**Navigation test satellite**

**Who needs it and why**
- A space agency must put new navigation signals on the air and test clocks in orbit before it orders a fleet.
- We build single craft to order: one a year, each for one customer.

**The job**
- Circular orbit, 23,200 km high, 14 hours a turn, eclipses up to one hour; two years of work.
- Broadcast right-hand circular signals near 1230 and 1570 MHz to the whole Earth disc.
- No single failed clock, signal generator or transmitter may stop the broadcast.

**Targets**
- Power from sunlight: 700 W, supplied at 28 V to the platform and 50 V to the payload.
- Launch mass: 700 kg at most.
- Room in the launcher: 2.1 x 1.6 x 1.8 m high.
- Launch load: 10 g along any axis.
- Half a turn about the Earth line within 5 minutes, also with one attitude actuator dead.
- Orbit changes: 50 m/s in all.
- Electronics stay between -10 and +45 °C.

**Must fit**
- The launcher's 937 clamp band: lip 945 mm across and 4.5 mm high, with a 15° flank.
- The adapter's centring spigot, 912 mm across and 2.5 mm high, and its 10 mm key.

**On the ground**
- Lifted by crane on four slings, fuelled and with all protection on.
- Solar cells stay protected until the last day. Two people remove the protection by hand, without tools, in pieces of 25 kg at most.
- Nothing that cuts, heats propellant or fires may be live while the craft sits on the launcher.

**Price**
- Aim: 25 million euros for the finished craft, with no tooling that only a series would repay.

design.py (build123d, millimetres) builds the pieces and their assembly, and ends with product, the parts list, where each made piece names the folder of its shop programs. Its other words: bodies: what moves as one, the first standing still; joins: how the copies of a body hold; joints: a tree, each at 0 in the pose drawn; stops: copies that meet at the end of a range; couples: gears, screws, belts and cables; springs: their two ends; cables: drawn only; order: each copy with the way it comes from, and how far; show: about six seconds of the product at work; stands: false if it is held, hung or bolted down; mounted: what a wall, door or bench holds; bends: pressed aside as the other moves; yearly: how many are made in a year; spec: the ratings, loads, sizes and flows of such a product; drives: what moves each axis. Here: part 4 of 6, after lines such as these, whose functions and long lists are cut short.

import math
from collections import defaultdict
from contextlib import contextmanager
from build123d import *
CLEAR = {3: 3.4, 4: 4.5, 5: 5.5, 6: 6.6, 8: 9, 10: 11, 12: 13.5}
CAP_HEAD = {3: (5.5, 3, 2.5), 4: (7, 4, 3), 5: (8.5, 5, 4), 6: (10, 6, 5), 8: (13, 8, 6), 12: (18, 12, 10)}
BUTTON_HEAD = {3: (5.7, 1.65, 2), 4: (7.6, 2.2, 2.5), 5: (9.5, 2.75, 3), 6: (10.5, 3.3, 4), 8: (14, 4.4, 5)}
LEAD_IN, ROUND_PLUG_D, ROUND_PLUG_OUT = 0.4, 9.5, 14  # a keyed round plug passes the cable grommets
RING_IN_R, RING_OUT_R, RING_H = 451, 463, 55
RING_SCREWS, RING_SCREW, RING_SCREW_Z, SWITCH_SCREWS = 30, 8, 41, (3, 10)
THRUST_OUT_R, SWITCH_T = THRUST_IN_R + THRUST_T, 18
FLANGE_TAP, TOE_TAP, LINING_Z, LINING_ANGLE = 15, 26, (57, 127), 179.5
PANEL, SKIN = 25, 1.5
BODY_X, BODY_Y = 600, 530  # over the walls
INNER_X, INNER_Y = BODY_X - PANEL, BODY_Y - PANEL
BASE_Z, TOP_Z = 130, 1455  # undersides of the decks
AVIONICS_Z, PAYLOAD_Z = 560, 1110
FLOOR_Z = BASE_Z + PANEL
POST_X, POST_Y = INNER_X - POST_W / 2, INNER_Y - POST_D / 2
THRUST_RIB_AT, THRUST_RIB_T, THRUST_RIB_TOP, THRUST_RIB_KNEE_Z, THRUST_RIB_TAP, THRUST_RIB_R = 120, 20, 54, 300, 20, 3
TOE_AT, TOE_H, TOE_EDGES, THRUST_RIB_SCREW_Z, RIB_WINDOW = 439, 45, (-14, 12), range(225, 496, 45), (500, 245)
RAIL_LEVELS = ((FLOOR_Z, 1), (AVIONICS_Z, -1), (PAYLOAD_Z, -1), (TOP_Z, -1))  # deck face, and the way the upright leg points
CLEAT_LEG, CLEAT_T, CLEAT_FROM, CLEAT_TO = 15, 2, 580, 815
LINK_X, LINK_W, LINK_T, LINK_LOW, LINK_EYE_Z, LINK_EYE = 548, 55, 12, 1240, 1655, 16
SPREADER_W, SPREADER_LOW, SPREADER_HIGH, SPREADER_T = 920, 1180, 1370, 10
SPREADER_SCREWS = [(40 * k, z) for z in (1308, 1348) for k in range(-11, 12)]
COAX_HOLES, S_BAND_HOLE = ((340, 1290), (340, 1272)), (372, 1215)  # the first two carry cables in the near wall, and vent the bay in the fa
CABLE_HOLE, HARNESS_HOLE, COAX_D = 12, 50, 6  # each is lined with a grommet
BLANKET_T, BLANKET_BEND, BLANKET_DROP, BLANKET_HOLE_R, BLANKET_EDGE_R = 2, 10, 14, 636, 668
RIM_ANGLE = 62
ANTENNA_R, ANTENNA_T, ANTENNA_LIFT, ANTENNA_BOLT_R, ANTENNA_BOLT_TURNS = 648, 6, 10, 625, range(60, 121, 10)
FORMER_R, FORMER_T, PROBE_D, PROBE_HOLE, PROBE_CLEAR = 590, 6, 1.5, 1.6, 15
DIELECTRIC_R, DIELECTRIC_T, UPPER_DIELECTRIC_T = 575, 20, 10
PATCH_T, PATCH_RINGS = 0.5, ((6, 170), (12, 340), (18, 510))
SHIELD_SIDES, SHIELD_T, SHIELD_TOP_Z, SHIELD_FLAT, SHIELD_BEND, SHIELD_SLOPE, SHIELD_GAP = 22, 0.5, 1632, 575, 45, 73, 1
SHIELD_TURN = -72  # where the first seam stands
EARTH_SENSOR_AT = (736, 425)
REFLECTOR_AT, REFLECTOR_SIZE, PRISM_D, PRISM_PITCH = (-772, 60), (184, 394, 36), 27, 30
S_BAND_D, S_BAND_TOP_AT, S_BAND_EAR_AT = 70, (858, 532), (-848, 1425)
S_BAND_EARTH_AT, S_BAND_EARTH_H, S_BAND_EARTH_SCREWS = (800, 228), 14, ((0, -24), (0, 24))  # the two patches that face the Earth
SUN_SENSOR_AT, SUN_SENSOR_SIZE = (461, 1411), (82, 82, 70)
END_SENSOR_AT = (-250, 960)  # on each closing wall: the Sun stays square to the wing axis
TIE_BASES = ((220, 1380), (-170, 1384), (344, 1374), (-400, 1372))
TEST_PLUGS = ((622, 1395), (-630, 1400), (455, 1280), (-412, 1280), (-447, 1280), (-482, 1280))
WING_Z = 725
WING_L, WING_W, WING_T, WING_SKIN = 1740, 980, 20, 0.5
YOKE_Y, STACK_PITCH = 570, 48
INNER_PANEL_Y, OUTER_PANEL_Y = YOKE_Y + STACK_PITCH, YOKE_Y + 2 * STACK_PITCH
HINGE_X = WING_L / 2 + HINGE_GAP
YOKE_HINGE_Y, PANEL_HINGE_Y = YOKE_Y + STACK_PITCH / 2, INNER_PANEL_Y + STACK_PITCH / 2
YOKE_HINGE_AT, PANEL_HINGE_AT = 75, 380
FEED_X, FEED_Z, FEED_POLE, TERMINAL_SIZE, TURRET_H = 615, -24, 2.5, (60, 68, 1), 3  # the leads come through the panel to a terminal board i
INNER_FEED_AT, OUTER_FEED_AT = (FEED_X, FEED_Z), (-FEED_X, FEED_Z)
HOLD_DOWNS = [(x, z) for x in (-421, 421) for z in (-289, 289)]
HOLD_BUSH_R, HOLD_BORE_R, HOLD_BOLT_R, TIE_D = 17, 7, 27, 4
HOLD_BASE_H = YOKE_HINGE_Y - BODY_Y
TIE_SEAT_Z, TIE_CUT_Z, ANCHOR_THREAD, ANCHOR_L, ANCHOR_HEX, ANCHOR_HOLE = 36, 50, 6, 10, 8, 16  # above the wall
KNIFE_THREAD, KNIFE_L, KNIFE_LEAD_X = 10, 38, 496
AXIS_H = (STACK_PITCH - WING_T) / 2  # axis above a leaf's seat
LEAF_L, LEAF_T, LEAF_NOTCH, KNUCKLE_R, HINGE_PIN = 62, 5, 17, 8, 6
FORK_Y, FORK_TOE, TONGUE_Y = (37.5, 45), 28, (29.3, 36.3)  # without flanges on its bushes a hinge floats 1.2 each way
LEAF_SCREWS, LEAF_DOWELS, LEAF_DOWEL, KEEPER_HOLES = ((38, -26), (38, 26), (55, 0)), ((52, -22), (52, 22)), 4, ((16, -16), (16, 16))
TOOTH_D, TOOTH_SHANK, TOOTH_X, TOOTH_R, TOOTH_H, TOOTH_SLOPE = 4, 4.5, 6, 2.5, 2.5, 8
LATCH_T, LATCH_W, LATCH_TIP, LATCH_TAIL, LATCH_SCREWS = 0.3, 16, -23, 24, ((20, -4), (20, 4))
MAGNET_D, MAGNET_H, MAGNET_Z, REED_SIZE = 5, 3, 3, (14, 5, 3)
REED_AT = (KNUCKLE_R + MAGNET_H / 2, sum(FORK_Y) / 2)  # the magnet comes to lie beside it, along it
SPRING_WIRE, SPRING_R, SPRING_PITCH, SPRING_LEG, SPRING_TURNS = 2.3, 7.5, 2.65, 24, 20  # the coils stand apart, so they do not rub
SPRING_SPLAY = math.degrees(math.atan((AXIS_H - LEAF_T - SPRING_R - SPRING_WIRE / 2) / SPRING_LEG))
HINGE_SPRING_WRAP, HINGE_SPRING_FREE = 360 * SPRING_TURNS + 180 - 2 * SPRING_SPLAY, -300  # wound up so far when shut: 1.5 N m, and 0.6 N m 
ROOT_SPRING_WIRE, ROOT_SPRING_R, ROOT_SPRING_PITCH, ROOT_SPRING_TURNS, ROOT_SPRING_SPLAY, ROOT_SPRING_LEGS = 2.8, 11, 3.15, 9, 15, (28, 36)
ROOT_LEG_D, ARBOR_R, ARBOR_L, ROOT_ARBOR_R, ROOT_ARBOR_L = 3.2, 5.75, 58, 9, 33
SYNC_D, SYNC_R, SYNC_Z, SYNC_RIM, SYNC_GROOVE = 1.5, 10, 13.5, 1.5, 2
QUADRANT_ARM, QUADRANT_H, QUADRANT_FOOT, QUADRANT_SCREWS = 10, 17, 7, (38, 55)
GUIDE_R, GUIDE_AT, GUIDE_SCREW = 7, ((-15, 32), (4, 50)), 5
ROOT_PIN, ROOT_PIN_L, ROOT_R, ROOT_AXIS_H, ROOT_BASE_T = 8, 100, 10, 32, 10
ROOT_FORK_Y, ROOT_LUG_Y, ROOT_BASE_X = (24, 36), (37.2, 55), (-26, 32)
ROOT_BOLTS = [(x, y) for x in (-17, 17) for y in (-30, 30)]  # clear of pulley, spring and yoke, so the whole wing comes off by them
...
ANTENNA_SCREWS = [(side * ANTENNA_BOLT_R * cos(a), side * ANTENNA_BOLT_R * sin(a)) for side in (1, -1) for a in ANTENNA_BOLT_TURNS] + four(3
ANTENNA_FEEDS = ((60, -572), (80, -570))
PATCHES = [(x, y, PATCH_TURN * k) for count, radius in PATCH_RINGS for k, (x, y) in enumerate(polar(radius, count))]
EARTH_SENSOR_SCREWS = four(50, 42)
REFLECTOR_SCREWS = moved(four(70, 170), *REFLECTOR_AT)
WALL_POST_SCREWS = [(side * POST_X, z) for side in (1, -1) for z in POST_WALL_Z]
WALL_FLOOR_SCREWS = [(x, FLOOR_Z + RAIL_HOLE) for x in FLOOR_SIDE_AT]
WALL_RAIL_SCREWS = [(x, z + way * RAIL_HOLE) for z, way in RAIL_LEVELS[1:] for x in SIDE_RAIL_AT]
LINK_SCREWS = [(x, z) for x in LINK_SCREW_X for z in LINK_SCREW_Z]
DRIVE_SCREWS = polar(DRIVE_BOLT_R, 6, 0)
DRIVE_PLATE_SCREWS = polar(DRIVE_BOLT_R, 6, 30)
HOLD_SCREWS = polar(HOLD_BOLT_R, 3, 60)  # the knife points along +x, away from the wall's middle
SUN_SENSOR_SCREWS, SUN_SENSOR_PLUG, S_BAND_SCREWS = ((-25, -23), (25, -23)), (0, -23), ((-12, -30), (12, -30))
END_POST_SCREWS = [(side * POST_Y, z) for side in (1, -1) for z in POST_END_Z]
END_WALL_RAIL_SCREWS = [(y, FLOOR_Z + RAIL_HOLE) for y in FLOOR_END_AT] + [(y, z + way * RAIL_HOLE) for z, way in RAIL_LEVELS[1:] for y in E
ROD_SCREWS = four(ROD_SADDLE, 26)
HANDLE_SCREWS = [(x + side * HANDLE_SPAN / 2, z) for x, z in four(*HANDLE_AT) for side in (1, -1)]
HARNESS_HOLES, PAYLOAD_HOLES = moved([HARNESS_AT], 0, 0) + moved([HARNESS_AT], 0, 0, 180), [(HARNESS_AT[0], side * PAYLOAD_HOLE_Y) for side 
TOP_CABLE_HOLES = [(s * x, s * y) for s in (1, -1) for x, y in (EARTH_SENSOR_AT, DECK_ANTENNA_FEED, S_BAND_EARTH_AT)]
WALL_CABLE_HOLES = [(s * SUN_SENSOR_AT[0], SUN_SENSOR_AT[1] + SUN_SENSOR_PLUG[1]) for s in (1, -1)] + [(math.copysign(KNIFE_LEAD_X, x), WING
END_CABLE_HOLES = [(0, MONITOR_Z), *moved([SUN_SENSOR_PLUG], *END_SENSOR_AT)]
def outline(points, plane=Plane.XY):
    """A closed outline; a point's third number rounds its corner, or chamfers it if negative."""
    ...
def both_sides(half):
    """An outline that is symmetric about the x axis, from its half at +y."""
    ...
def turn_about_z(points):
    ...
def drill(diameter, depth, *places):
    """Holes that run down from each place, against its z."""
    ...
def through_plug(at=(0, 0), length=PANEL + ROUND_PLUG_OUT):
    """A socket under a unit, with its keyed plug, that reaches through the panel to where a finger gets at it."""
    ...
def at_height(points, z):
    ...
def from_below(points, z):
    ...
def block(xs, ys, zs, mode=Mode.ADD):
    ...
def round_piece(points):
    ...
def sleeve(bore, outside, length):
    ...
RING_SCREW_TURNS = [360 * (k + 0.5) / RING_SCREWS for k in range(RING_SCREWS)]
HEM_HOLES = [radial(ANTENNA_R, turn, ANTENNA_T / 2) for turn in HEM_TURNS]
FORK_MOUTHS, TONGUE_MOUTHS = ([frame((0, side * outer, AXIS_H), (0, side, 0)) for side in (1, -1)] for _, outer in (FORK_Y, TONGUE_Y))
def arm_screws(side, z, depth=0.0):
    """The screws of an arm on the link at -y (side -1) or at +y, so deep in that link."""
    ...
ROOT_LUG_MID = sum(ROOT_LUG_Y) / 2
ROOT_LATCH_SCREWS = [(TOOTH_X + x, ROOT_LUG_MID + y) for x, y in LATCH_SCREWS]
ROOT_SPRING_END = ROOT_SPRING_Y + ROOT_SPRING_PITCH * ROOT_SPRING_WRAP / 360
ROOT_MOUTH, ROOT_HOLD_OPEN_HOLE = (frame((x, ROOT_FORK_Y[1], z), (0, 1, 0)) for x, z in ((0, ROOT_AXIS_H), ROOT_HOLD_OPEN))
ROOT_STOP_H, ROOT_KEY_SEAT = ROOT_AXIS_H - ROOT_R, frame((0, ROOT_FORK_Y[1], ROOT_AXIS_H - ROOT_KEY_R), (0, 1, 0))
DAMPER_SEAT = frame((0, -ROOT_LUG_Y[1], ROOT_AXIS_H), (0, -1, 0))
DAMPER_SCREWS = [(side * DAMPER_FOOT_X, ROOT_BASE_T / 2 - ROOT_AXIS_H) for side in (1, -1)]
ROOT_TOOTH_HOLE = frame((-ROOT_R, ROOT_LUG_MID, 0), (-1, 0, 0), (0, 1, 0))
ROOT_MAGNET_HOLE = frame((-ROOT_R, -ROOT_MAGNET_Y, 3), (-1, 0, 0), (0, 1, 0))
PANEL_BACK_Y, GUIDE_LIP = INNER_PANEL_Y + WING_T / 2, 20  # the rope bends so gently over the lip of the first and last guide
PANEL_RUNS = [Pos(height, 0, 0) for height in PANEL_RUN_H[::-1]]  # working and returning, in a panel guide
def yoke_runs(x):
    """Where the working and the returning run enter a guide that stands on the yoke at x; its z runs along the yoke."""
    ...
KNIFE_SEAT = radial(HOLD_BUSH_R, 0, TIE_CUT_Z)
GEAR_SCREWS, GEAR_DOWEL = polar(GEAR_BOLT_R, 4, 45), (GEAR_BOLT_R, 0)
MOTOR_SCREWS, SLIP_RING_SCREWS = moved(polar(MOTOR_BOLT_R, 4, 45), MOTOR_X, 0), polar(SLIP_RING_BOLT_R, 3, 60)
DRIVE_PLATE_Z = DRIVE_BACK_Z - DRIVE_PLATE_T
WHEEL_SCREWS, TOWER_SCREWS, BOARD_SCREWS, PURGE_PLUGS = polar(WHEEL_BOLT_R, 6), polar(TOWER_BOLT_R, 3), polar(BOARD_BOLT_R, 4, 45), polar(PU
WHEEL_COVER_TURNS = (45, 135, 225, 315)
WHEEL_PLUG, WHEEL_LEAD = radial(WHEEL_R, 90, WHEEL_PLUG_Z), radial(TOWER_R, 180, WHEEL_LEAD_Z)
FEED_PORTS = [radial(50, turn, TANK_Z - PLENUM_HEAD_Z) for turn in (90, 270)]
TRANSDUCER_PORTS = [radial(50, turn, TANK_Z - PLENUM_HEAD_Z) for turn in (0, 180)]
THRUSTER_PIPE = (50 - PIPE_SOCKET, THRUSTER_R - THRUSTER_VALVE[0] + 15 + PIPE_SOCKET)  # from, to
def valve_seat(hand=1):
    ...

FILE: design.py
def make_sun_sensor():
    width, height, depth = SUN_SENSOR_SIZE
    with BuildPart() as sensor:
        extrude(outline(both_sides([(-width / 2, height / 2, 3), (width / 2, height / 2, 3)])), depth, dir=(0, 0, 1))
        block((-20, 20), (-14, -8), (depth - 4, depth), Mode.SUBTRACT)  # slit
        drill(5, 12, *from_below(SUN_SENSOR_SCREWS, 0))
        through_plug(SUN_SENSOR_PLUG)
    return sensor.part


def make_sun_sensor_head():
    return round_piece([(0, 0), (34, 0), (34, 36, 5), (0, 36)])


def make_s_band_patch():
    return round_piece([(0, 0), (S_BAND_D / 2, 0), (S_BAND_D / 2, 10, 3), (4, 10), (4, 12), (0, 12)])


def make_ear_antenna_base():
    with BuildPart() as base:
        extrude(outline([(-28, -50, 4), (28, -50, 4), (28, 12), (-28, 12)]), 28, dir=(0, 0, 1))
        drill(5, 12, *from_below(S_BAND_SCREWS, 0))
    return base.part


def make_deck_antenna_base():
    with BuildPart() as base:
        block((-7, 7), (-60, 8), (0, 12))
        block((-7, 7), (0, 8), (0, 60))
        drill(5, 12, Pos(0, -36, 12))
        through_plug((0, DECK_ANTENNA_FEED[1] - S_BAND_TOP_AT[1]))
    return base.part


def make_earth_antenna_base():
    with BuildPart() as base:
        Cylinder(S_BAND_D / 2, S_BAND_EARTH_H, align=UP)
        drill(5, 12, *from_below(S_BAND_EARTH_SCREWS, 0))
        through_plug()
    return base.part


def make_arming_plug():
    return round_piece([(0, -PANEL - 10), (10.1, -PANEL - 10), (10.1, 0), (16, 0), (16, 4), (12, 4), (12, 34, -2), (0, 34)])

def make_separation_switch():
    with BuildPart() as switch:
        block((12 - RING_SCREW_Z, 9), (-11, 11), (0, SWITCH_T))  # room for two poles
        with Locations(frame((12 - RING_SCREW_Z, 0, SWITCH_T / 2), (-1, 0, 0), (0, 1, 0))):
            Cylinder(3, 12, align=UP)
        drill(CLEAR[RING_SCREW], SWITCH_T, Pos(0, 0, SWITCH_T))
    return switch.part


def make_thermal_knife():
    """It is screwed into the base's side once the tie is tight; its sprung blade rests on the cord."""
    tip, wall, plug = TIE_D / 2 + 0.05 - HOLD_BUSH_R, HOLD_BORE_R - HOLD_BUSH_R, KNIFE_L - ROUND_PLUG_OUT
    with BuildPart() as knife:
        turn_about_z([(0, tip), (0.5, tip), (2.5, wall), (KNIFE_THREAD / 2, wall), (KNIFE_THREAD / 2, 0), (ROUND_PLUG_D / 2, 0), (ROUND_PLUG_D / 2, KNIFE_L, -1), (0, KNIFE_L)])
        with BuildSketch():
            RegularPolygon(7, 6, major_radius=False)
        extrude(amount=plug)
    return knife.part


# A tie is one aramid cord with a threaded fitting at each end. It is drawn in the two lengths that the knife leaves; both are renewed from outside.

def make_tie_anchor():
    with BuildPart() as anchor:  # a box spanner passes over the cord to its hexagon
        turn_about_z([(0, TIE_SEAT_Z - ANCHOR_L), (ANCHOR_THREAD / 2, TIE_SEAT_Z - ANCHOR_L, -0.6), (ANCHOR_THREAD / 2, TIE_SEAT_Z), (TIE_D / 2, TIE_SEAT_Z), (TIE_D / 2, TIE_CUT_Z), (0, TIE_CUT_Z)])
        with BuildSketch(Plane.XY.offset(TIE_SEAT_Z)):
            RegularPolygon(ANCHOR_HEX / 2, 6, major_radius=False)
        extrude(amount=ANCHOR_HEX)
    return anchor.part


TIE_CAP_Z = HOLD_BASE_H + 2 * STACK_PITCH
TIE_THREAD_Z = (TIE_CAP_Z - 6, TIE_CAP_Z + 4)


def make_hold_down_tie():
    low, high = TIE_THREAD_Z
    with BuildPart() as tie:  # a key in its socket keeps the cord from twisting while the cap is turned
        turn_about_z([(0, TIE_CUT_Z), (TIE_D / 2, TIE_CUT_Z), (TIE_D / 2, low), (2.5, low), (2.5, high), (0, high)])
        with BuildSketch(Plane.XY.offset(high)):
            RegularPolygon(1.25, 6, major_radius=False)
        extrude(amount=-3, mode=Mode.SUBTRACT)
    return tie.part


def make_reed_switch():
    with BuildPart() as switch:
        Box(*REED_SIZE, align=UP)
    return switch.part


def make_reed_magnet():
    return round_piece([(0, 0), (MAGNET_D / 2, 0, -0.15), (MAGNET_D / 2, MAGNET_H, -0.15), (0, MAGNET_H)])


def make_splice_block():
    with BuildPart() as splice:
        Box(*SPLICE_SIZE, align=UP)
    return splice.part


def make_tie_base():
    with BuildPart() as base:
        Box(12, 20, 10, align=UP)
        Box(26, 26, 1.5, align=UP)  # bonding foot
        drill(5, 12, frame((6, 0, 5), (1, 0, 0), (0, 1, 0)))
    return base.part


def make_test_plug():
    with BuildPart() as plug:
        Box(20, 44, 14, align=UP)
        block((-6, 6), (-16, 16), (14, 20))
    return plug.part


# ================================================================ Standard parts

def make_screw(kind, size, length):
    across, high, key = (CAP_HEAD if kind == "Cap" else BUTTON_HEAD)[size]
    head = [(across / 2, high, -0.1 * size)] if kind == "Cap" else [(across / 2, 0.15 * high), (0.42 * across, 0.55 * high), (0.6 * key + 0.2, high)]
    with BuildPart() as screw:
        turn_about_z([(0, -length), (size / 2, -length), (size / 2, 0), (across / 2, 0), *head, (0, high)])
        with BuildSketch(Plane.XY.offset(high)):
            RegularPolygon(key / 2, 6, major_radius=False)
        extrude(amount=-0.55 * high, mode=Mode.SUBTRACT)
    return screw.part


def make_set_screw(size, length):
    with BuildPart() as screw:
        turn_about_z([(0, -length), (size / 2, -length, -0.12 * size), (size / 2, 0), (0, 0)])
        with BuildSketch():
            RegularPolygon(size / 4, 6, major_radius=False)
        extrude(amount=-0.4 * length, mode=Mode.SUBTRACT)
    return screw.part


def make_nut(size, flats, high):
    with BuildPart() as nut:
        with BuildSketch():
            RegularPolygon(flats / 2, 6, major_radius=False)
            Circle(size / 2, mode=Mode.SUBTRACT)
        extrude(amount=high)
    return nut.part


def make_dowel(size, length):
    return round_piece([(0, 0), (size / 2, 0, -0.1 * size), (size / 2, length, -0.1 * size), (0, length)])


def make_bush(bore, length, flange):
    return round_piece([(bore / 2 + 0.02, 1 - length), (bore / 2 + 1, 1 - length, -0.3), (bore / 2 + 1, 0), (flange / 2, 0), (flange / 2, 1), (bore / 2 + 0.02, 1, -0.3)])


def make_floating_bush():
    return round_piece([(HINGE_PIN / 2 + 0.02, TONGUE_Y[0] - TONGUE_Y[1]), (HINGE_PIN / 2 + 1, TONGUE_Y[0] - TONGUE_Y[1], -0.3), (HINGE_PIN / 2 + 1, 0), (HINGE_PIN / 2 + 0.02, 0, -0.3)])


def grommet(hole, length, bore=None):
    """Lines a cable's hole through a panel."""
    inside = (bore or hole - 2) / 2
    return round_piece([(inside, -length, -0.4), (hole / 2 - 0.05, -length), (hole / 2 - 0.05, 0), (hole / 2 + 2, 0), (hole / 2 + 2, 1), (inside, 1, -0.8)])


def make_cable_grommet():
    return grommet(CABLE_HOLE, PANEL)


def make_coax_grommet():
    return grommet(CABLE_HOLE, PANEL + SPREADER_T, COAX_D)


def make_panel_grommet():
    return grommet(CABLE_HOLE, WING_T)


def make_harness_grommet():
    return grommet(HARNESS_HOLE, PANEL)


def make_antenna_foot():
    return sleeve(5.3, 14, ANTENNA_LIFT)


def make_clock_foot():
    return sleeve(5.3, 14, CLOCK_LIFT)


# ================================================================ Where each copy sits, on which body, and in which order it goes in

places, bodies, joins = defaultdict(list), defaultdict(list, bus=[]), []
joints, stops, couples, springs, bends, drives = [], [], [], [], [], []
steps = [[]]
HERE, FLIP = Location(), Rot(180, 0, 0)
HALVES = {"far": HERE, "near": Rot(0, 0, 180)}


def point(at, x=0.0, y=0.0, z=0.0):
    return [round(v, 3) for v in (at * Pos(x, y, z)).position]


def toward(at, x=0.0, y=0.0, z=1.0):
    return [round(v, 5) for v in ((at * Pos(x, y, z)).position - at.position).normalized()]


def place(piece, at, body="bus"):
    places[piece].append(at)
    bodies[body].append(f"{piece}-{len(places[piece])}")
    return bodies[body][-1]


def step(copies, way, travel):
    steps[-1].append({"put": copies, "from": way, "travel": travel})


def fit(piece, at, travel=60, way=None, body="bus", **join):
    """Puts one copy in, along its own z unless a way is given; a keyword names its join, as in glue=copy."""
    copy = place(piece, at, body)
    step([copy], way or toward(at), travel)
    for kind, others in join.items():
        joins.extend([copy, other, kind] for other in ([others] if isinstance(others, str) else others))
    return copy


def fit_by(piece, at, path, body="bus", **join):
    """Puts one copy in by several straight moves, which are listed from its place outward."""
    copy = fit(piece, at, body=body, **join)
    steps[-1][-1] = {"put": [copy], "path": path}
    return copy


def screw(kind, size, length, spots, body="bus"):
    copies = defaultdict(list)
    for at in spots:
        copies[tuple(toward(at))].append(place(f"{kind} screw M{size}x{length}", at, body))
    for way, row in copies.items():
        step(row, list(way), length + 5)
    return [copy for row in copies.values() for copy in row]


def over(at, points, z):
    return [at * spot for spot in at_height(points, z)]


def under(at, points, z=0):
    return [at * spot for spot in from_below(points, z)]


@contextmanager
def group(name, way, travel):
    """What is put in here is built aside, and then goes in as one."""
    steps.append([])
    yield
    built = steps.pop()
    steps[-1].append({"group": name, "steps": built})
    step([f"@{name}"], way, travel)


def sandwich(name, at, thickness=PANEL, skin=SKIN, body="bus"):
    lower = fit(f"{name} skin", at, body=body)
    core = fit(f"{name} core", at * Pos(0, 0, skin), body=body, glue=lower)
    return lower, core, fit(f"{name} skin", at * Pos(0, 0, thickness - skin), body=body, glue=core)


def line_holes(name, core, spots, body="bus"):
    for at in spots:
        fit(f"{name} grommet", at, 45, body=body, glue=core)


def bolt_units(deck, units):
    for name, x, y, turn in units:
        at = deck * Pos(x, y, PANEL) * Rot(0, 0, turn)
        fit(name, at, 300)
        screw("Cap", 5, 35, under(at, feet(name), -PANEL))


def bearing(name, at, way, moving, seat=None):
    """Both rings go in together; the inner one turns with the shaft."""
    rings = [place(f"{name} outer ring", at), place(f"{name} inner ring", at, moving)]
    step(rings, way, 90)
    if seat:
        joins.append([rings[0], *seat])
    return rings


def fit_end_rails(deck):
    """They come in by the open ends, so that a middle deck is held on all four edges."""
    for half in HALVES.values():
        fit("End rail", half * end_rail(deck.position.Z, -1), 100, toward(half, 1, 0, 0))
    screw("Cap", 6, 35, over(deck, END_RAIL_SCREWS, PANEL))


BASE, AVIONICS, PAYLOAD, TOP = (Pos(0, 0, z) for z in (BASE_Z, AVIONICS_Z, PAYLOAD_Z, TOP_Z))
WALL = frame((0, BODY_Y, 0), (0, -1, 0))
END_WALL = frame((BODY_X, 0, 0), (-1, 0, 0), (0, -1, 0))
LOWER_SPLICE, UPPER_SPLICES = Pos(*SPLICE_AT, FLOOR_Z), [PAYLOAD * Pos(SPLICE_AT[0], side * SPLICE_AT[1], PANEL) for side in (1, -1)]
OUTWARD = (0, 1, 0)
ABOVE, BELOW = [0, 0, 1], [0, 0, -1]


def side_rail(z, way):
    return Pos(0, INNER_Y, z) * (Rot(0, 0, 180) if way > 0 else FLIP)


def end_rail(z, way):
    return Pos(INNER_X, 0, z) * Rot(0, 0, 90) * (HERE if way > 0 else Rot(0, 180, 0))


def on_wall(x, z):
    """A place on the outside of the far wing wall."""
    return frame((x, BODY_Y, z), OUTWARD, (-1, 0, 0))


def build_base():
    underside, core, floor = sandwich("Base deck", BASE)
    line_holes("Cable", core, over(BASE, HEATER_HOLES, PANEL))
    for half in HALVES.values():
        fit("Splice block", half * LOWER_SPLICE, glue=floor)
        fit("Fill valve", half * Pos(*FILL_AT, FLOOR_Z), glue=floor)
        fit("Floor side rail", half * side_rail(*RAIL_LEVELS[0]), way=ABOVE)
        fit("Floor end rail", half * end_rail(*RAIL_LEVELS[0]), way=ABOVE)
    screw("Cap", 6, 35, under(BASE, FLOOR_RAIL_SCREWS))
    with group("launch ring", BELOW, 150):
        cylinder = fit("Thrust cylinder", HERE)
        fit("Separation ring", HERE, way=BELOW, glue=cylinder)
        for k, turn in enumerate(RING_SCREW_TURNS):
            switch = k % (RING_SCREWS // 2) in SWITCH_SCREWS
            screw("Button", RING_SCREW, 45 if switch else 16, [radial(THRUST_OUT_R, turn, RING_SCREW_Z)])
            if switch:
                seat = radial(RING_IN_R - 0.14, turn, RING_SCREW_Z) * FLIP
                fit("Separation switch", seat, 30)
                fit("Nut M8", seat * Pos(0, 0, SWITCH_T), 15)
        for half in HALVES.values():
            fit("Ring blanket", half * Pos(0, 0, LINING_Z[0]), 100, ABOVE, glue=cylinder)
    screw("Cap", 6, 35, over(BASE, FLANGE_SCREWS, PANEL))
    for turn, _ in THRUSTERS:
        fit("Deck heater", deck_heater_place(turn), glue=floor)
        for side in (1, -1):
            at = Rot(0, 0, turn) * frame((0, side * THRUST_RIB_AT + THRUST_RIB_T / 2, 0), (0, -1, 0))
            rib = fit("Side rib" if turn % 180 else "End rib", at, 100, ABOVE)
            if not turn % 180:
                line_holes("Harness", rib, over(at, [RIB_WINDOW], THRUST_RIB_T))
    screw("Cap", 12, 90, over(BASE, TOE_SCREWS, PANEL + TOE_H))  # through toe and deck into the ring's flange
    return underside


def deck_heater_place(turn):
    return Rot(0, 0, turn) * Pos(*DECK_HEATER_AT, FLOOR_Z)


def valve_place(turn, hand):
    return Rot(0, 0, turn) * Pos(THRUSTER_R, 0, FLOOR_Z) * valve_seat(hand)


PLENUM_HEATER_Z = FLOOR_Z + PLENUM_FOOT_H + (PLENUM_TUBE_L - PLENUM_HEATER_L) / 2


def build_propulsion():
    floor = Pos(0, 0, FLOOR_Z)
    with group("plenum", ABOVE, 300):
        foot = fit("Plenum foot", floor)
        tube = fit("Plenum tube", floor * Pos(0, 0, PLENUM_FOOT_H), weld=foot)
        fit("Plenum heater", Pos(0, 0, PLENUM_HEATER_Z) * Rot(0, 0, 90), 160, clamp=tube)
        head = Pos(0, 0, PLENUM_HEAD_Z)
        cap = fit("Plenum head", head, weld=tube)
        for turn, hand in THRUSTERS:  # orbital welds
            start, valve = Rot(0, 0, turn) * frame((THRUSTER_PIPE[0], 0, FLOOR_Z + PIPE_Z), (1, 0, 0), (0, 1, 0)), valve_place(turn, hand)
            pipe = fit("Thruster pipe", start, 30, weld=foot)
            fit("Thruster valve", valve, 30, toward(start), weld=pipe)
            fit("Thruster bracket", Rot(0, 0, turn) * Pos(THRUSTER_R, 0, FLOOR_Z) * Rot(0, 0, 180 * (hand < 0)), 30, BELOW)
            screw("Cap", 4, 12, over(valve, VALVE_SCREWS, VALVE_EAR_T))
        valves = [fit("Feed valve", head * port, 30, weld=cap) for port in FEED_PORTS[::-1]]  # screwed in, then seal-welded
        for port in TRANSDUCER_PORTS:
            fit("Pressure transducer", head * port, 30, weld=cap)
    screw("Cap", 5, 35, under(BASE, PLENUM_SCREWS + THRUSTER_SCREWS))
    for k, valve in enumerate((valve_place(*thruster) for thruster in THRUSTERS), 1):
        with group(f"thruster {k}", toward(valve, z=-1), 200):
            thruster = fit("Thruster", valve)
            fit("Heat exchanger", valve * Pos(0, 0, CHAMBER_Z), 120, press=thruster)
            fit("Thruster seal", valve * Pos(0, 0, STEM_SEAL[2] / 2), 20)
            fit("Thruster heater", valve * Pos(0, 0, HEATER_Z), 50, toward(valve, z=-1), clamp=thruster)
    for k, ((side, half), valve) in enumerate(zip(HALVES.items(), valves), 1):
        ends = [half * frame((TANK_X, 0, TANK_Z), (0, way, 0)) for way in (-1, 1)]
        with group(f"{side} tank", ABOVE, 450):
            shell = fit("Tank shell", ends[0] * Pos(0, 0, -TANK_SHELL / 2))
            bosses = []
            for end in ends:
                fit("Tank baffle", end * Pos(0, 0, BAFFLE_Y), 60, weld=shell)
            for end in ends:
                dome = fit("Tank dome", end * Pos(0, 0, TANK_SHELL / 2), weld=shell)
                bosses.append(fit("Tank boss", end * Pos(0, 0, BOSS_Y), weld=dome))
            for way in (-1, 1):
                fit("Tank bracket", half * Pos(TANK_X, way * TANK_BRACKET_Y, FLOOR_Z), 100, BELOW, weld=shell)
            fit("Tank heater", ends[0], 40, toward(half, 1, 0, 0), glue=shell)
            fit("Fill pipe", half * Pos(0, 0, TANK_Z), 30, toward(ends[1]), weld=[bosses[1], f"Fill valve-{k}"])
        fit_by("Feed pipe", half * Pos(0, 0, TANK_Z), [point(half, 0, -12), [0, 0, 300]], weld=[bosses[0], valve])  # it comes down in front of a rib
    screw("Cap", 6, 35, under(BASE, TANK_SCREWS))


def hold_place(half, x, z):
    return half * frame((x, BODY_Y, WING_Z + z), OUTWARD, (math.copysign(1, x), 0, 0))


def amplifier_place(hand):
    return WALL * Pos(hand * AMPLIFIER_AT[0], AMPLIFIER_AT[1], PANEL + SPREADER_T) * Rot(0, 0, 90 + 90 * hand)


def wall_heater_place(hand):
    return WALL * Pos(hand * WALL_HEATER_AT[0], WALL_HEATER_AT[1], PANEL)


def build_wing_wall(side, half):
    wall, outward, inward = half * WALL, toward(half, *OUTWARD), toward(half, 0, -1, 0)
    with group(f"{side} wall", outward, 250):
        skin, core, inside = sandwich("Wing wall", wall)
        line_holes("Cable", core, over(wall, WALL_CABLE_HOLES, PANEL))
        for name, hand in (("Right post", 1), ("Left post", -1)):
            fit(name, half * Pos(hand * POST_X, POST_Y, 0), way=inward)
        screw("Cap", 5, 40, under(wall, WALL_POST_SCREWS))
        for level in RAIL_LEVELS[1:]:
            fit("Payload rail" if level[0] == PAYLOAD_Z else "Side rail", half * side_rail(*level), way=inward)
        screw("Cap", 6, 35, under(wall, WALL_RAIL_SCREWS))
        fit("Heat spreader", wall * Pos(0, 0, PANEL))
        screw("Button", 4, 35, under(wall, SPREADER_SCREWS))
        line_holes("Coax", core, over(wall, [*COAX_HOLES, S_BAND_HOLE], PANEL + SPREADER_T))
        for x, z in TIE_BASES:
            fit("Tie base", half * on_wall(x, z), glue=skin)
        for hand in (1, -1):
            fit("Wall heater", half * wall_heater_place(hand), glue=inside)
            at = half * amplifier_place(hand)
            fit("Amplifier", at, 100)
            screw("Cap", 5, 16, over(at, feet("Amplifier"), FOOT_T))
            at = half * on_wall(hand * SUN_SENSOR_AT[0], SUN_SENSOR_AT[1])
            sensor = fit("Sun sensor", at)
            screw("Cap", 5, 35, under(at, SUN_SENSOR_SCREWS, -PANEL))
            fit("Sun sensor head", at * frame((hand * SUN_SENSOR_SIZE[0] / 2, 0, SUN_SENSOR_SIZE[2] / 2), (hand, 0, 0), (0, 1, 0)), 40, glue=sensor)  # its cell is wired through the sensor's plug
            fit("Ear cleat", half * Pos(hand * (CLEAT_FROM + CLEAT_TO) / 2, BODY_Y, TOP_Z) * Rot(0, 180, 0), way=outward, glue=skin)
        for x, z in TEST_PLUGS:
            fit("Test plug", half * on_wall(x, z), glue=skin)
        for x, z in HOLD_DOWNS:
            at = hold_place(half, x, z)
            fit("Hold-down base", at, 80)
            screw("Cap", 5, 35, under(at, HOLD_SCREWS, -PANEL))
    screw("Cap", 6, 35, under(wall, WALL_FLOOR_SCREWS) + under(half * BASE, [p for p in POST_FOOT_SCREWS if p[1] > 0]))
    screw("Cap", 6, 40, under(wall, WALL_RIB_SCREWS))
    return skin, inside


def build_ear_antenna(half):
    at = half * on_wall(*S_BAND_EAR_AT)
    base = fit("Ear antenna base", at)
    screw("Cap", 5, 35, under(at, S_BAND_SCREWS, -PANEL))
    fit("S-band patch", at * Pos(0, 10, 28), 30, glue=base)


def blanket_wing_wall(half, outside, inside):
    """All on hook-and-loop tape."""
    wall = half * WALL
    fit("Wing wall blanket", wall * Pos(0, 0, -BLANKET_T), 100, toward(wall, z=-1), glue=outside)
    for at in (Pos(0, 0, PANEL), Pos(0, 0, PANEL + BLANKET_T) * Rot(0, 180, 0)):
        fit("Ear blanket", wall * at, 20, toward(wall), glue=inside)


def wheel_place(turn):
    return AVIONICS * Rot(0, 0, turn) * Pos(WHEEL_AT_R, 0, PANEL)


def build_wheel(name, stand):
    at = stand * WHEEL_SEAT
    up, down = toward(at), toward(at, z=-1)
    with group(name, ABOVE, 300):
        base = fit("Wheel base", at)
        for spot in under(at, PURGE_PLUGS):
            fit("Purge plug", spot, 15)  # its thread and the connector's are sealed with epoxy
        fit("Wheel connector", at * WHEEL_PLUG, 30)
        with group(f"{name} board", up, 90):
            board = fit("Wheel board", at * Pos(0, 0, PLINTH_Z))
            for turn in TACHO_AT:
                fit("Tacho sensor", at * Rot(0, 0, turn) * Pos(TACHO_R, 0, PLINTH_Z + BOARD_T), solder=board)
        screw("Cap", 3, 6, over(at, BOARD_SCREWS, PLINTH_Z + BOARD_T))
        with group(f"{name} rotor", up, 100):  # both bearings are pressed on by their inner rings
            shaft = fit("Wheel shaft", at, body=name)
            rotor = fit("Wheel rotor", at * Pos(0, 0, STATOR_Z), 90, body=name, glue=shaft)
            _, lower = bearing("Wheel bearing", at * Pos(0, 0, WHEEL_BEARING_Z[0]), down, name, (base, "glue"))
            floating, upper = bearing("Wheel bearing", at * Pos(0, 0, WHEEL_BEARING_Z[1]), up, name)
            joins.extend([ring, shaft, "press"] for ring in (lower, upper))
        stator = fit("Wheel stator", at * Pos(0, 0, STATOR_Z), 90, glue=base)
        fit("Wave washer", at * Pos(0, 0, WHEEL_BEARING_Z[1] + WHEEL_BEARING[2]), 40)
        fit("Tower cap", at, glue=floating)  # the ring is bonded where the wave washer has set its preload
        screw("Cap", 3, 10, over(at, TOWER_SCREWS, TOWER_Z + 4))
        fit("Hub spacer", at * Pos(0, 0, WHEEL_BEARING_Z[1] + WHEEL_BEARING[2]), 40, body=name)
        fit("Flywheel", at, 70, body=name, glue=shaft)
        fit("Flywheel nut", at * Pos(0, 0, FLY_HUB_Z[1]), 20, body=name)
        fit("Wheel seal", at * Pos(0, 0, sum(WHEEL_SEAL_Z) / 2), 80)
        fit("Wheel cover", at, 100)
        screw("Button", 3, 6, [at * radial(WHEEL_R, turn, WHEEL_COVER_SCREW_Z) for turn in WHEEL_COVER_TURNS])
        fit("Wheel bracket", stand, 200, down)
        screw("Cap", 4, 12, under(at, WHEEL_SCREWS, -BRACKET_T))
    screw("Cap", 5, 30, under(stand, BRACKET_SCREWS, -PANEL))
    joints.append({"name": name, "type": "hinge", "on": "bus", "moves": name, "at": point(at, z=STATOR_Z), "axis": up})
    drives.append({"joint": name, "by": [stator, rotor], "rated": 0.14, "peak": 0.15, "speed": 4300 * 6})


def tray_place(half, level):
    return half * AVIONICS * Pos(STACK_X, 0, PANEL + level * TRAY_H)


def build_stack(side, half):
    for level, name in enumerate(STACK):
        at = tray_place(half, level)
        with group(f"{side} tray {level + 1}", ABOVE, 60):
            board = fit(name, at * Pos(0, 0, TRAY_BOSS_H))
            for y in TRAY_PLUG_Y:
                fit("Tray connector", at * Pos(-TRAY_BOARD[0] / 2, y, TRAY_BOSS_H + BOARD_T), 30, solder=board)
            fit("Tray", at, way=BELOW)
            screw("Cap", 3, 8, over(at, TRAY_BOSSES, TRAY_BOSS_H + BOARD_T))
    top = tray_place(half, len(STACK))
    fit("Tray lid", top)
    screw("Cap", 6, 150, over(top, TRAY_TIES, TRAY_LID_T))
    for spot in under(tray_place(half, 0), TRAY_TIES, -PANEL):
        fit("Nut M6", spot, 15)


def build_avionics():
    with group("avionics deck", [1, 0, 0], 1300):
        _, core, _ = sandwich("Avionics deck", AVIONICS)
        line_holes("Harness", core, over(AVIONICS, HARNESS_HOLES, PANEL))
        for k, turn in enumerate(WHEEL_TURNS):
            build_wheel(f"wheel {k + 1}", wheel_place(turn))
        bolt_units(AVIONICS, AVIONICS_UNITS)
        for side, half in HALVES.items():
            build_stack(side, half)
    screw("Cap", 6, 35, over(AVIONICS, SIDE_RAIL_SCREWS, PANEL))
    fit_end_rails(AVIONICS)
    for at in over(AVIONICS, RIB_TOP_SCREWS, PANEL):  # they come in by the open ends
        fit_by("Cap screw M8x50", at, [[0, 0, 70], [math.copysign(600, at.position.X), 0, 0]])


DRIVE = frame((0, INNER_Y, WING_Z), OUTWARD)


def build_drive(side, half):
    at, shaft_body, pinion_body = half * DRIVE, f"{side} drive shaft", f"{side} pinion"
    out, back = toward(at), toward(at, z=-1)
    with group(f"{side} drive", back, 40):
        housing = fit("Drive housing", at)
        _, front = bearing("Drive bearing", at * Pos(0, 0, DRIVE_BEARING_Z[1]), out, shaft_body, (housing, "glue"))
        shaft = fit("Drive shaft", at, 80, body=shaft_body, press=front)
        fit("Wing socket", at * Pos(0, 0, DRIVE_FACE_Z + 2), 40, body=shaft_body, glue=shaft)
        fit("Bearing spacer", at * Pos(0, 0, DRIVE_BEARING[2]), way=back, body=shaft_body)
        bearing("Drive bearing", at * Pos(0, 0, DRIVE_BEARING_Z[0] + DRIVE_BEARING[2]) * FLIP, back, shaft_body, (housing, "glue"))
        fit("Encoder ring", at, way=back, body=shaft_body)
        for turn in (0, 180):
            seat = at * Pos(0, 0, DRIVE_DECK_Z) * Rot(0, 0, turn)
            fit("Encoder reader", seat, way=back)
            screw("Cap", 3, 12, under(seat, [p for p in READER_BOLTS if p[1] > 0], -6.8))
        wheel = fit("Gear wheel", at, way=back, body=shaft_body)
        screw("Cap", 4, 14, under(at, GEAR_SCREWS, GEAR_Z[0]), shaft_body)
        fit("Dowel 3x20", at * Pos(*GEAR_DOWEL, -16) * FLIP, 30, body=shaft_body, press=shaft)
        plate = at * Pos(0, 0, DRIVE_PLATE_Z)
        motor = plate * Pos(MOTOR_X, 0, 0)
        rotor = motor * Rot(0, 0, 180 / PINION_TEETH)
        with group(f"{side} motor", back, 40):
            case, axle = place("Stepper case", motor), place("Stepper shaft", rotor, pinion_body)
            step([case, axle], out, 60)
            pinion = fit("Pinion", rotor * Pos(0, 0, -DRIVE_PLATE_Z), 30, body=pinion_body, glue=axle)  # retaining compound, beside the set screw on its flat
            fit("Set screw M3x4", rotor * radial(7.5, 0, PINION_SCREW_Z - DRIVE_PLATE_Z), 10, body=pinion_body)
            fit("Drive back plate", plate, 40)
            screw("Button", 3, 12, over(plate, MOTOR_SCREWS, DRIVE_PLATE_T))
        screw("Cap", 4, 16, under(plate, DRIVE_PLATE_SCREWS))
        step([place("Slip ring stator", plate), place("Slip ring rotor", plate, shaft_body)], back, 40)
        screw("Cap", 3, 10, under(plate, SLIP_RING_SCREWS, -4))
    steps[-1][-1] = {"put": [f"@{side} drive"], "path": [[40 * v for v in back], [0, 0, 200], [100 * v for v in back], point(half, 800)]}  # it comes in by an open end, over the battery
    screw("Cap", 5, 35, over(at, DRIVE_SCREWS, PANEL))
    joints.append({"name": f"{side} drive", "type": "hinge", "on": "bus", "moves": shaft_body, "at": point(at), "axis": out, "after": opened(side)})
    joints.append({"name": f"{side} pinion", "type": "hinge", "on": "bus", "moves": pinion_body, "at": point(motor), "axis": out})
    couples.append({"follows": f"{side} pinion", "drive": f"{side} drive", "ratio": -WHEEL_TEETH / PINION_TEETH, "between": [pinion, wheel]})
    drives.append({"joint": f"{side} drive", "by": [case, axle], "rated": 16, "peak": 24, "speed": 0.27})


def opened(side):
    return {f"{side} root": 90}


def clock_place(y):
    return PAYLOAD * Pos(CLOCK_PLATE_X, y, PANEL + CLOCK_LIFT + CLOCK_PLATE[2]) * Rot(0, 0, 180)


def build_payload(walls):
    with group("payload deck", [1, 0, 0], 1300):
        _, core, floor = sandwich("Payload deck", PAYLOAD)
        line_holes("Harness", core, over(PAYLOAD, PAYLOAD_HOLES, PANEL))
        for at in UPPER_SPLICES:
            fit("Splice block", at, glue=floor)
        seat = PAYLOAD * Pos(CLOCK_PLATE_X, 0, PANEL)
        for spot in over(seat, CLOCK_PLATE_SCREWS, 0):
            fit("Clock foot", spot)
        plate = fit("Clock plate", seat * Pos(0, 0, CLOCK_LIFT))
        screw("Cap", 5, 45, under(seat, CLOCK_PLATE_SCREWS, -PANEL))
        for hand in (1, -1):
            fit("Clock heater", clock_place(hand * CLOCK_HEATER_Y), glue=plate)
            fit("Rubidium clock", clock_place(hand * CLOCK_Y), 200)
            screw("Cap", 5, 16, over(clock_place(hand * CLOCK_Y), feet("Rubidium clock"), FOOT_T))
        bolt_units(PAYLOAD, PAYLOAD_UNITS)
    screw("Cap", 6, 35, over(PAYLOAD, PAYLOAD_RAIL_SCREWS, PANEL))
    for half, wall in zip(HALVES.values(), walls):  # each comes in past a post, and is bedded in conductive silicone
        pipe = place("Heat pipe", Pos(HEAT_PIPE_X, 0, 0) * half)
        steps[-1].append({"put": [pipe], "path": [point(half, 0, -30), [-200, 0, 0]]})
        joins.extend([pipe, other, "glue"] for other in (plate, wall))
    fit_end_rails(PAYLOAD)


ROD = END_WALL * Pos(0, ROD_Z, PANEL) * Rot(0, 0, ROD_TURN)
END_SENSOR = END_WALL * Pos(*END_SENSOR_AT) * Rot(0, 180, 0)


def build_closing_wall(side, half, monitor):
    wall = half * END_WALL
    with group(f"{side} closing wall", toward(half, 1, 0, 0), 300):
        skin, core, _ = sandwich("Closing wall", wall)
        line_holes("Cable", core, over(wall, END_CABLE_HOLES, PANEL))
        fit("Torque rod", half * ROD)
        screw("Cap", 5, 35, under(half * ROD, ROD_SCREWS, -PANEL))
        fit("Sun sensor", half * END_SENSOR)
        screw("Cap", 5, 35, under(half * END_SENSOR, SUN_SENSOR_SCREWS, -PANEL))
        seat = wall * Pos(0, MONITOR_Z) * FLIP
        fit(monitor, seat, 100)
        screw("Cap", 5, 35, under(seat, feet(monitor), -PANEL))
        fit("Arming plug", wall * Pos(*ARMING_AT) * FLIP, glue=skin)
    steps[-1][-1] = {"put": [f"@{side} closing wall"], "path": [point(half, 50), [0, 0, -45], point(half, 450)]}  # it dips under the top deck's screws and leads
    screw("Cap", 6, 35, under(wall, END_WALL_RAIL_SCREWS))
    screw("Cap", 6, 40, under(wall, WALL_RIB_SCREWS))
    screw("Cap", 5, 40, under(wall, END_POST_SCREWS))
    fit("Wall blanket", wall * Pos(0, 0, -BLANKET_T), 400, toward(half, 1, 0, 0), glue=skin)  # on hook-and-loop tape


def build_earth_face():
    with group("top deck", ABOVE, 300):
        underside, core, skin = sandwich("Top deck", TOP)
        for half in HALVES.values():
            fit("Rim blanket", half * TOP * Rot(0, 0, 90 - RIM_ANGLE / 2), 40, toward(half, *OUTWARD), glue=core)
            fit("End rail", half * end_rail(*RAIL_LEVELS[-1]), way=BELOW)
        screw("Cap", 6, 35, over(TOP, END_RAIL_SCREWS, PANEL))
        line_holes("Cable", core, under(TOP, [*TOP_CABLE_HOLES, *ANTENNA_FEEDS]))
    screw("Cap", 6, 35, over(TOP, SIDE_RAIL_SCREWS, PANEL))
    return underside, skin

def build_antenna(skin):
    top = TOP * Pos(0, 0, PANEL)
    blanket = fit("Deck blanket", top, 100, glue=skin)
    for spot in over(top, ANTENNA_SCREWS, 0):
        fit("Antenna foot", spot)
    with group("antenna", ABOVE, 100):
        plate = fit("Antenna plate", top * Pos(0, 0, ANTENNA_LIFT))
        layer = top * Pos(0, 0, ANTENNA_LIFT + ANTENNA_T)
        former = fit("Beam former", layer, 100, glue=plate)
        layer, bed = layer * Pos(0, 0, FORMER_T), [former]
        for foam, thickness, name in (("Antenna dielectric", DIELECTRIC_T, "Lower patch"), ("Upper dielectric", UPPER_DIELECTRIC_T, "Upper patch")):
            spacer = fit(foam, layer, glue=bed)
            bed = [place(name, layer * Pos(x, y, thickness) * Rot(0, 0, turn)) for x, y, turn in PATCHES]
            step(bed, ABOVE, 20)
            joins.extend([copy, other, kind] for copy in bed for other, kind in ((spacer, "glue"), (former, "solder")))
            layer *= Pos(0, 0, thickness + PATCH_T)
    screw("Cap", 5, 40, under(TOP, ANTENNA_SCREWS[:-4]))
    for x, y in ANTENNA_SCREWS[-4:]:  # these come in by the open ends
        steps[-1].append({"put": [place("Cap screw M5x40", under(TOP, [(x, y)])[0])], "path": [[0, 0, -100], [math.copysign(600, x), 0, 0]]})
    roof = Pos(0, 0, SHIELD_TOP_Z) * Rot(0, 0, SHIELD_TURN)
    shield = fit("Sunshield", roof * Rot(0, 0, 180 / SHIELD_SIDES), 200, glue=plate)  # its hems are bedded in conductive silicone
    screw("Button", 3, 8, [top * Pos(0, 0, ANTENNA_LIFT) * hole * Pos(0, 0, SHIELD_T) for hole in HEM_HOLES])
    fit("Stay crown", roof, 200, glue=shield)
    fit("Laser reflector", top * Pos(*REFLECTOR_AT))
    screw("Cap", 5, 35, under(TOP, REFLECTOR_SCREWS))
    for half in HALVES.values():
        sensor = half * top * Pos(*EARTH_SENSOR_AT)
        fit("Earth sensor", sensor, 200)
        screw("Cap", 5, 35, under(sensor, EARTH_SENSOR_SCREWS, -PANEL))
        fit("Sensor hood", sensor * Pos(0, 0, BLANKET_T), 200, glue=blanket)
        mast = half * top * Pos(*S_BAND_TOP_AT)
        base = fit("Deck antenna base", mast, 80)
        screw("Cap", 5, 35, under(mast, [(0, -36)], -PANEL))
        fit("S-band patch", mast * frame((0, 8, 42), OUTWARD), 30, glue=base)
        seat = half * top * Pos(*S_BAND_EARTH_AT)
        base = fit("Earth antenna base", seat, 80)
        screw("Cap", 5, 35, under(seat, S_BAND_EARTH_SCREWS, -PANEL))
        fit("S-band patch", seat * Pos(0, 0, S_BAND_EARTH_H), 30, glue=base)


def leaf_places(wing, x, y, zs):
    """The forks of one hinge line: they sit on the inner link and point along it."""
    return [wing * frame((x, y - AXIS_H, z), OUTWARD, (-math.copysign(1, x), 0, 0)) for z in zs]


def tongue_place(fork):
    return fork * Pos(0, 0, 2 * AXIS_H) * FLIP


def fit_leaf(name, at, body):
    leaf = fit(name, at, body=body)
    for spot in under(at, LEAF_DOWELS, LEAF_T):
        fit("Dowel 4x12", spot, 15, body=body, press=leaf)
    return leaf


def build_hinge(joint, at, inner, outer, first):
    """It is wound in a clip and pinned on the bench; a bolt through its keeper holes holds it shut until the wing is tied down.
    The first hinge of a line locates it along the pin and carries its latch and reed switch; the second floats."""
    name, seat, axis = f"{joint} {2 - first}", tongue_place(at), at * frame((0, 0, AXIS_H), (0, 1, 0))
    tip, lift = SPRING_PITCH * HINGE_SPRING_WRAP / 720, AXIS_H - LEAF_T - SPRING_WIRE / 2
    with group(name, toward(at), 60):
        fork = fit_leaf("Hinge fork", at, inner)
        with group(f"{name} spring", toward(at), 40):
            spring = fit("Hinge spring", axis * Pos(0, 0, -tip) * Rot(0, 0, 90 + SPRING_SPLAY), body=inner)
            fit("Hinge arbor", axis * Pos(0, 0, -ARBOR_L / 2), 70, body=inner)
        with group(f"{name} tongue", toward(at), 40):
            tongue = fit_leaf("Hinge tongue", seat, outer)
            for mouth in TONGUE_MOUTHS:
                fit("Hinge bush" if first else "Floating bush", seat * mouth, 15, body=outer, press=tongue)
            if first:
                tooth = fit("Latch tooth", seat * Pos(TOOTH_X, 0, 0) * FLIP, 10, body=outer, press=tongue)
                fit("Reed magnet", seat * frame((-KNUCKLE_R, -sum(TONGUE_Y) / 2, MAGNET_Z), (-1, 0, 0), (0, 1, 0)), 10, body=outer, glue=tongue)
        fit("Dowel 6x90", at * FORK_MOUTHS[0] * Pos(0, 0, -2 * FORK_Y[1]), 95, body=inner, press=fork)
        if first:
            bends.append([fit("Latch", at * FLIP, 10, body=inner), tooth])  # it is slid to its tooth with the hinge open, then screwed tight
            screw("Button", 3, 5, under(at, LATCH_SCREWS, -LATCH_T), inner)
            fit("Reed switch", at * Pos(*REED_AT) * FLIP, 10, body=inner, glue=fork)
            stops.append({"joint": joint, "at": 180, "between": [fork, tongue]})
    springs.append({"copy": spring, "from": [inner, point(axis, SPRING_LEG, lift, -tip)], "to": [outer, point(axis, SPRING_LEG, -lift, tip)]})


def screw_leaves(spots, body):
    screw("Button", 4, 25, [hole for at in spots for hole in under(at, LEAF_SCREWS, -WING_T)], body)


def fit_hinges(joint, spots, inner, outer):
    for at in spots:
        build_hinge(joint, at, inner, outer, at is spots[0])
    screw_leaves(spots, inner)


def screw_arm(at, side, z, body):
    screw("Button", 4, 25, [at * spot for spot in arm_screws(side, z, WING_T)], body)


def fit_quadrant(at, body):
    fit("Sync quadrant", at, way=toward(at, 0, 1, 0), body=body)
    screw_arm(at, -1, QUADRANT_ARM / 2, body)


def fit_line_damper(at, inner, outer):
    step([place("Line damper case", at, inner), place("Line damper lever", at, outer)], toward(at, 0, 1, 0), 60)
    screw_arm(at, -1, CASE_ARM_Z, inner)


def solar_panel(name, wing, y, sunny, feed, body):
    at = wing * frame((0, y + WING_T / 2, 0), (0, -1, 0))
    back, core, front = sandwich(name, at, WING_T, WING_SKIN, body)
    line_holes("Panel", core, over(at, [feed], WING_T) if sunny > 0 else under(at, [feed]), body)
    face, skin = (at * Rot(0, 180, 0), back) if sunny > 0 else (at * Pos(0, 0, WING_T), front)
    array = [place("Solar cells", face, body), place("Cell terminal", face * Pos(FEED_X, 0, 0), body)]
    step(array, toward(face), 20)
    joins.extend([copy, skin, "glue"] for copy in array)
    return back, [fit("Hold-down bush", wing * frame((x, y - STACK_PITCH / 2, z), OUTWARD), body=body, glue=back) for x, z in HOLD_DOWNS]


def fit_rope_ends(guide_at, guide, runs, body):
    """The turnbuckle in the working run, on which the springs pull, sets the timing; the tensioner in the returning run holds the loop at 20 N.
    Once they are set, the sleeves are slid over them and bonded."""
    for name, run in zip(("Turnbuckle", "Rope tensioner"), runs):
        fit(name, guide_at * run * Pos(0, 0, -FITTING_BACK), 30, ABOVE, body)
    for run in runs:
        at = guide_at * run * Pos(0, 0, -SLEEVE_BACK)
        fit_by("Rope sleeve", at, [[(SLEEVE_L + 5) * v for v in toward(at)], [300 * v for v in toward(guide_at, 1, 0, 0)]], body, glue=guide)


def along_wing(x, y, z=0):
    return frame((x, y, z), (1, 0, 0), (0, 1, 0))


ROOT_REED = frame((ROOT_STOP_X, -ROOT_REED_Y, ROOT_STOP_H - 3.5), (1, 0, 0), (0, 1, 0))


def build_wing(side, half):
    wing, out = half * Pos(0, 0, WING_Z), toward(half, *OUTWARD)
    shaft, yoke, inner, outer = (f"{side} {link}" for link in ("drive shaft", "yoke", "inner panel", "outer panel"))
    root_joint, yoke_joint, panel_joint = (f"{side} {joint}" for joint in ("root", "yoke hinge", "panel hinge"))
    yoke_line = leaf_places(wing, HINGE_X, YOKE_HINGE_Y, (YOKE_HINGE_AT, -YOKE_HINGE_AT))
    panel_line = leaf_places(wing, -HINGE_X, PANEL_HINGE_Y, (PANEL_HINGE_AT, -PANEL_HINGE_AT))
    yoke_damper, panel_damper = wing * Pos(HINGE_X, YOKE_HINGE_Y, YOKE_DAMPER_Z) * Rot(0, 180, 0), wing * Pos(-HINGE_X, PANEL_HINGE_Y, PANEL_DAMPER_Z)
    rungs = [wing * along_wing(x, YOKE_Y) for x in YOKE_GUIDE_X]

    seat, axis, root = half * DRIVE * Pos(0, 0, DRIVE_FACE_Z), wing * Pos(0, YOKE_Y), wing * frame((0, YOKE_Y, 0), OUTWARD)
    coil = axis * Pos(0, 0, ROOT_SPRING_Y) * Rot(0, 0, 90 - ROOT_SPRING_SPLAY)
    with group(f"{side} root hinge", out, 100):
        fork = fit("Root fork", seat, body=shaft)
        fit("Wing plug", seat, 30, body=shaft, glue=fork)
        latch = fit("Latch", seat * Pos(TOOTH_X, ROOT_LUG_MID, ROOT_LEDGE_H), 40, body=shaft)
        screw("Button", 3, 5, over(seat, ROOT_LATCH_SCREWS, ROOT_LEDGE_H + LATCH_T), shaft)
        fit("Reed switch", seat * ROOT_REED, 8, body=shaft, glue=fork)
        fit("Root pulley", axis * FLIP * Rot(0, 0, -90), way=out, body=shaft)
        with group(yoke, out, 100):
            fitting = fit("Yoke root", root, body=yoke)
            tubes = [fit("Yoke tube", root * frame((TUBE_FROM, hand * TUBE_AT, 0), (1, 0, 0), (0, 1, 0)), 40, body=yoke, glue=fitting) for hand in (1, -1)]
            yoke_guides = [fit(name, at, TUBE_TO, body=yoke, glue=tubes) for name, at in zip(("Yoke sleeve guide", "Yoke rope guide"), rungs)]
            fit("Yoke tip", wing * frame((HINGE_X, YOKE_Y, 0), OUTWARD, (-1, 0, 0)), 40, toward(half, 1, 0, 0), yoke, glue=tubes)
            for hand in (1, -1):
                fit("Root bush", root * frame((0, hand * ROOT_LUG_Y[0], 0), (0, -hand, 0)), 15, body=yoke, press=fitting)
            bends.append([latch, fit("Root tooth", root * ROOT_TOOTH_HOLE, 10, body=yoke, press=fitting)])
            fit("Reed magnet", root * ROOT_MAGNET_HOLE * Pos(0, 0, -MAGNET_H - 0.1), 10, body=yoke, glue=fitting)
            fit_hinges(yoke_joint, yoke_line, yoke, inner)
            fit_quadrant(wing * Pos(HINGE_X, YOKE_HINGE_Y, 2 * SYNC_Z) * Rot(0, 180, 0), yoke)
            fit_line_damper(yoke_damper, yoke, inner)
            with group(f"{side} root spring", toward(coil, 0, 1, 0), 30):
                spring = fit("Root spring", coil, body=shaft)
                fit("Root arbor", axis * Pos(0, 0, ROOT_FORK_Y[0] - 0.4 - ROOT_ARBOR_L), 40, body=shaft)
        fit("Dowel 8x100", seat * ROOT_MOUTH * Pos(0, 0, -ROOT_FORK_Y[1] - ROOT_PIN_L / 2), 110, body=shaft, press=fork)
        fit("Dowel 4x20", seat * ROOT_KEY_SEAT * Pos(0, 0, -20), 45, body=shaft, press=fork)
        damper = seat * DAMPER_SEAT
        step([place("Damper case", damper, shaft), place("Damper lever", damper, yoke)], toward(damper), 30)
        screw("Cap", 4, 16, over(damper, DAMPER_SCREWS, DAMPER_FOOT_T), shaft)
        screw("Button", 4, 10, over(damper, [(DAMPER_LEVER_X, 0)], DAMPER_LEVER_T), yoke)
    screw("Cap", 5, 16, over(seat, ROOT_BOLTS, ROOT_BASE_T), shaft)
    springs.append({"copy": spring, "from": [shaft, point(axis, -ROOT_SPRING_R, -ROOT_SPRING_LEGS[0], ROOT_SPRING_END)], "to": [yoke, point(coil, ROOT_SPRING_R, -ROOT_SPRING_LEGS[1])]})

    fit_rope_ends(rungs[0], yoke_guides[0], yoke_runs(YOKE_GUIDE_X[0]), yoke)
    with group(inner, out, 150):
        inner_back, inner_bushes = solar_panel("Inner panel", wing, INNER_PANEL_Y, -1, INNER_FEED_AT, inner)
        fit_quadrant(wing * Pos(HINGE_X, YOKE_HINGE_Y, -2 * SYNC_Z) * Rot(0, 0, 180), inner)
        guide = wing * Pos(HINGE_X, YOKE_HINGE_Y)
        fit("Cable guide", guide, way=out, body=inner)
        screw("Button", 4, 25, [guide * frame((-x, AXIS_H, QUADRANT_ARM / 2), (0, -1, 0)) for x in QUADRANT_SCREWS], inner)
        for spot in over(guide, GUIDE_AT, 0):
            fit("Guide pulley", spot, 30, body=inner)
        screw("Button", GUIDE_SCREW, 16, over(guide, GUIDE_AT, QUADRANT_H), inner)
        seats = {x: wing * along_wing(x - PANEL_GUIDE_SIZE[2] / 2, PANEL_BACK_Y, SYNC_Z) for x in PANEL_GUIDE_X}
        panel_guides = {x: fit("Panel sleeve guide" if x == PANEL_SLEEVE_X else "Panel rope guide", at, 30, out, inner, glue=inner_back) for x, at in seats.items()}
        fit_hinges(panel_joint, panel_line, inner, outer)
        fit_line_damper(panel_damper, inner, outer)
    screw_leaves(map(tongue_place, yoke_line), inner)
    screw_arm(yoke_damper, 1, LEVER_ARM_Z, inner)
    fit_rope_ends(seats[PANEL_SLEEVE_X], panel_guides[PANEL_SLEEVE_X], PANEL_RUNS, inner)
    with group(outer, out, 150):
        _, outer_bushes = solar_panel("Outer panel", wing, OUTER_PANEL_Y, 1, OUTER_FEED_AT, outer)
        fit_quadrant(wing * Pos(-HINGE_X, PANEL_HINGE_Y, 2 * SYNC_Z) * FLIP, outer)
    screw_leaves(map(tongue_place, panel_line), outer)
    screw_arm(panel_damper, 1, LEVER_ARM_Z, outer)
    for (x, z), bush in zip(HOLD_DOWNS, outer_bushes):
        at = hold_place(half, x, z)
        held = [place("Hold-down tie", at, outer), place("Tie anchor", at)]
        step(held, out, 160)
        fit("Tie cap", at * Pos(0, 0, TIE_CAP_Z), 30, body=outer, glue=bush)  # tightened to 2 kN, then staked with a dab of epoxy
        fit("Thermal knife", at * KNIFE_SEAT, 25)

    joints.append({"name": root_joint, "type": "hinge", "on": shaft, "moves": yoke, "at": point(axis), "axis": ABOVE, "range": [0, 90], "holds_by": held})
    joints.append({"name": yoke_joint, "type": "hinge", "on": yoke, "moves": inner, "at": point(wing, HINGE_X, YOKE_HINGE_Y), "axis": BELOW, "range": [0, 180]})
    joints.append({"name": panel_joint, "type": "hinge", "on": inner, "moves": outer, "at": point(wing, -HINGE_X, PANEL_HINGE_Y), "axis": ABOVE, "range": [0, 180]})
    stops.append({"joint": root_joint, "at": 90, "between": [fitting, fork]})
    stops.append({"joint": panel_joint, "at": 0, "between": [inner_bushes[0], outer_bushes[0]]})
    couples.append({"follows": yoke_joint, "drive": root_joint, "ratio": 2, "cable": True})
    couples.append({"follows": panel_joint, "drive": yoke_joint, "ratio": 1, "cable": True})


def cover_place(half):
    return half * frame((0, COVER_Y, WING_Z), OUTWARD, (-1, 0, 0))


def build_ground_equipment(side, half):
    for hand in (1, -1):
        link = half * on_wall(hand * LINK_X, 0)
        fit("Lifting link", link, 300, ABOVE)
        screw("Cap", 6, 55, over(link, LINK_SCREWS, LINK_T))
    at, body = cover_place(half), f"{side} cover"
    with group(body, toward(at), 100):
        cover = fit("Ground cover", at, body=body)
        for x, z in four(*HANDLE_AT):
            fit("Cover handle", at * Pos(x, z, COVER_T), body=body)
        screw("Button", 5, 12, under(at, HANDLE_SCREWS), body)
        for hand in (1, -1):
            fit("Cover pad", at * Pos(-PAD_AT[0], hand * PAD_AT[1]) * FLIP, 10, body=body, glue=cover)
        for hand in (1, -1):
            fit("Cover rib", at * frame((-RIB_L / 2, hand * RIB_Z, -RIB_W / 2), (1, 0, 0), (0, 1, 0)), 40, toward(at, z=-1), body, glue=cover)
            fit("Cover upright", at * frame((hand * UPRIGHT_X, UPRIGHT_Z[0], -RIB_W / 2), (0, 1, 0)), 40, toward(at, z=-1), body, glue=cover)
        for x, z in HOLD_DOWNS:
            stand_off = fit("Cover stand-off", at * Pos(x, z, -STAND_OFF_H), 30, toward(at, z=-1), body, glue=cover)  # bonded while it is pinned to its cap
            fit("Cover pin", at * Pos(x, z, COVER_T), 40, body=body, snap=stand_off)
            fit("Lanyard tape", at * Pos(x, z - TAPE_DROP, COVER_T), 10, body=body, glue=cover)
    joints.append({"name": body, "type": "slide", "on": "bus", "moves": body, "at": point(at), "axis": toward(at), "range": [0, COVER_AWAY], "loose": True})


base_underside = build_base()
build_propulsion()
fit("Ring skirt", HERE, 150, BELOW, glue=base_underside)
wall_skins = {side: build_wing_wall(side, half) for side, half in HALVES.items()}
build_avionics()
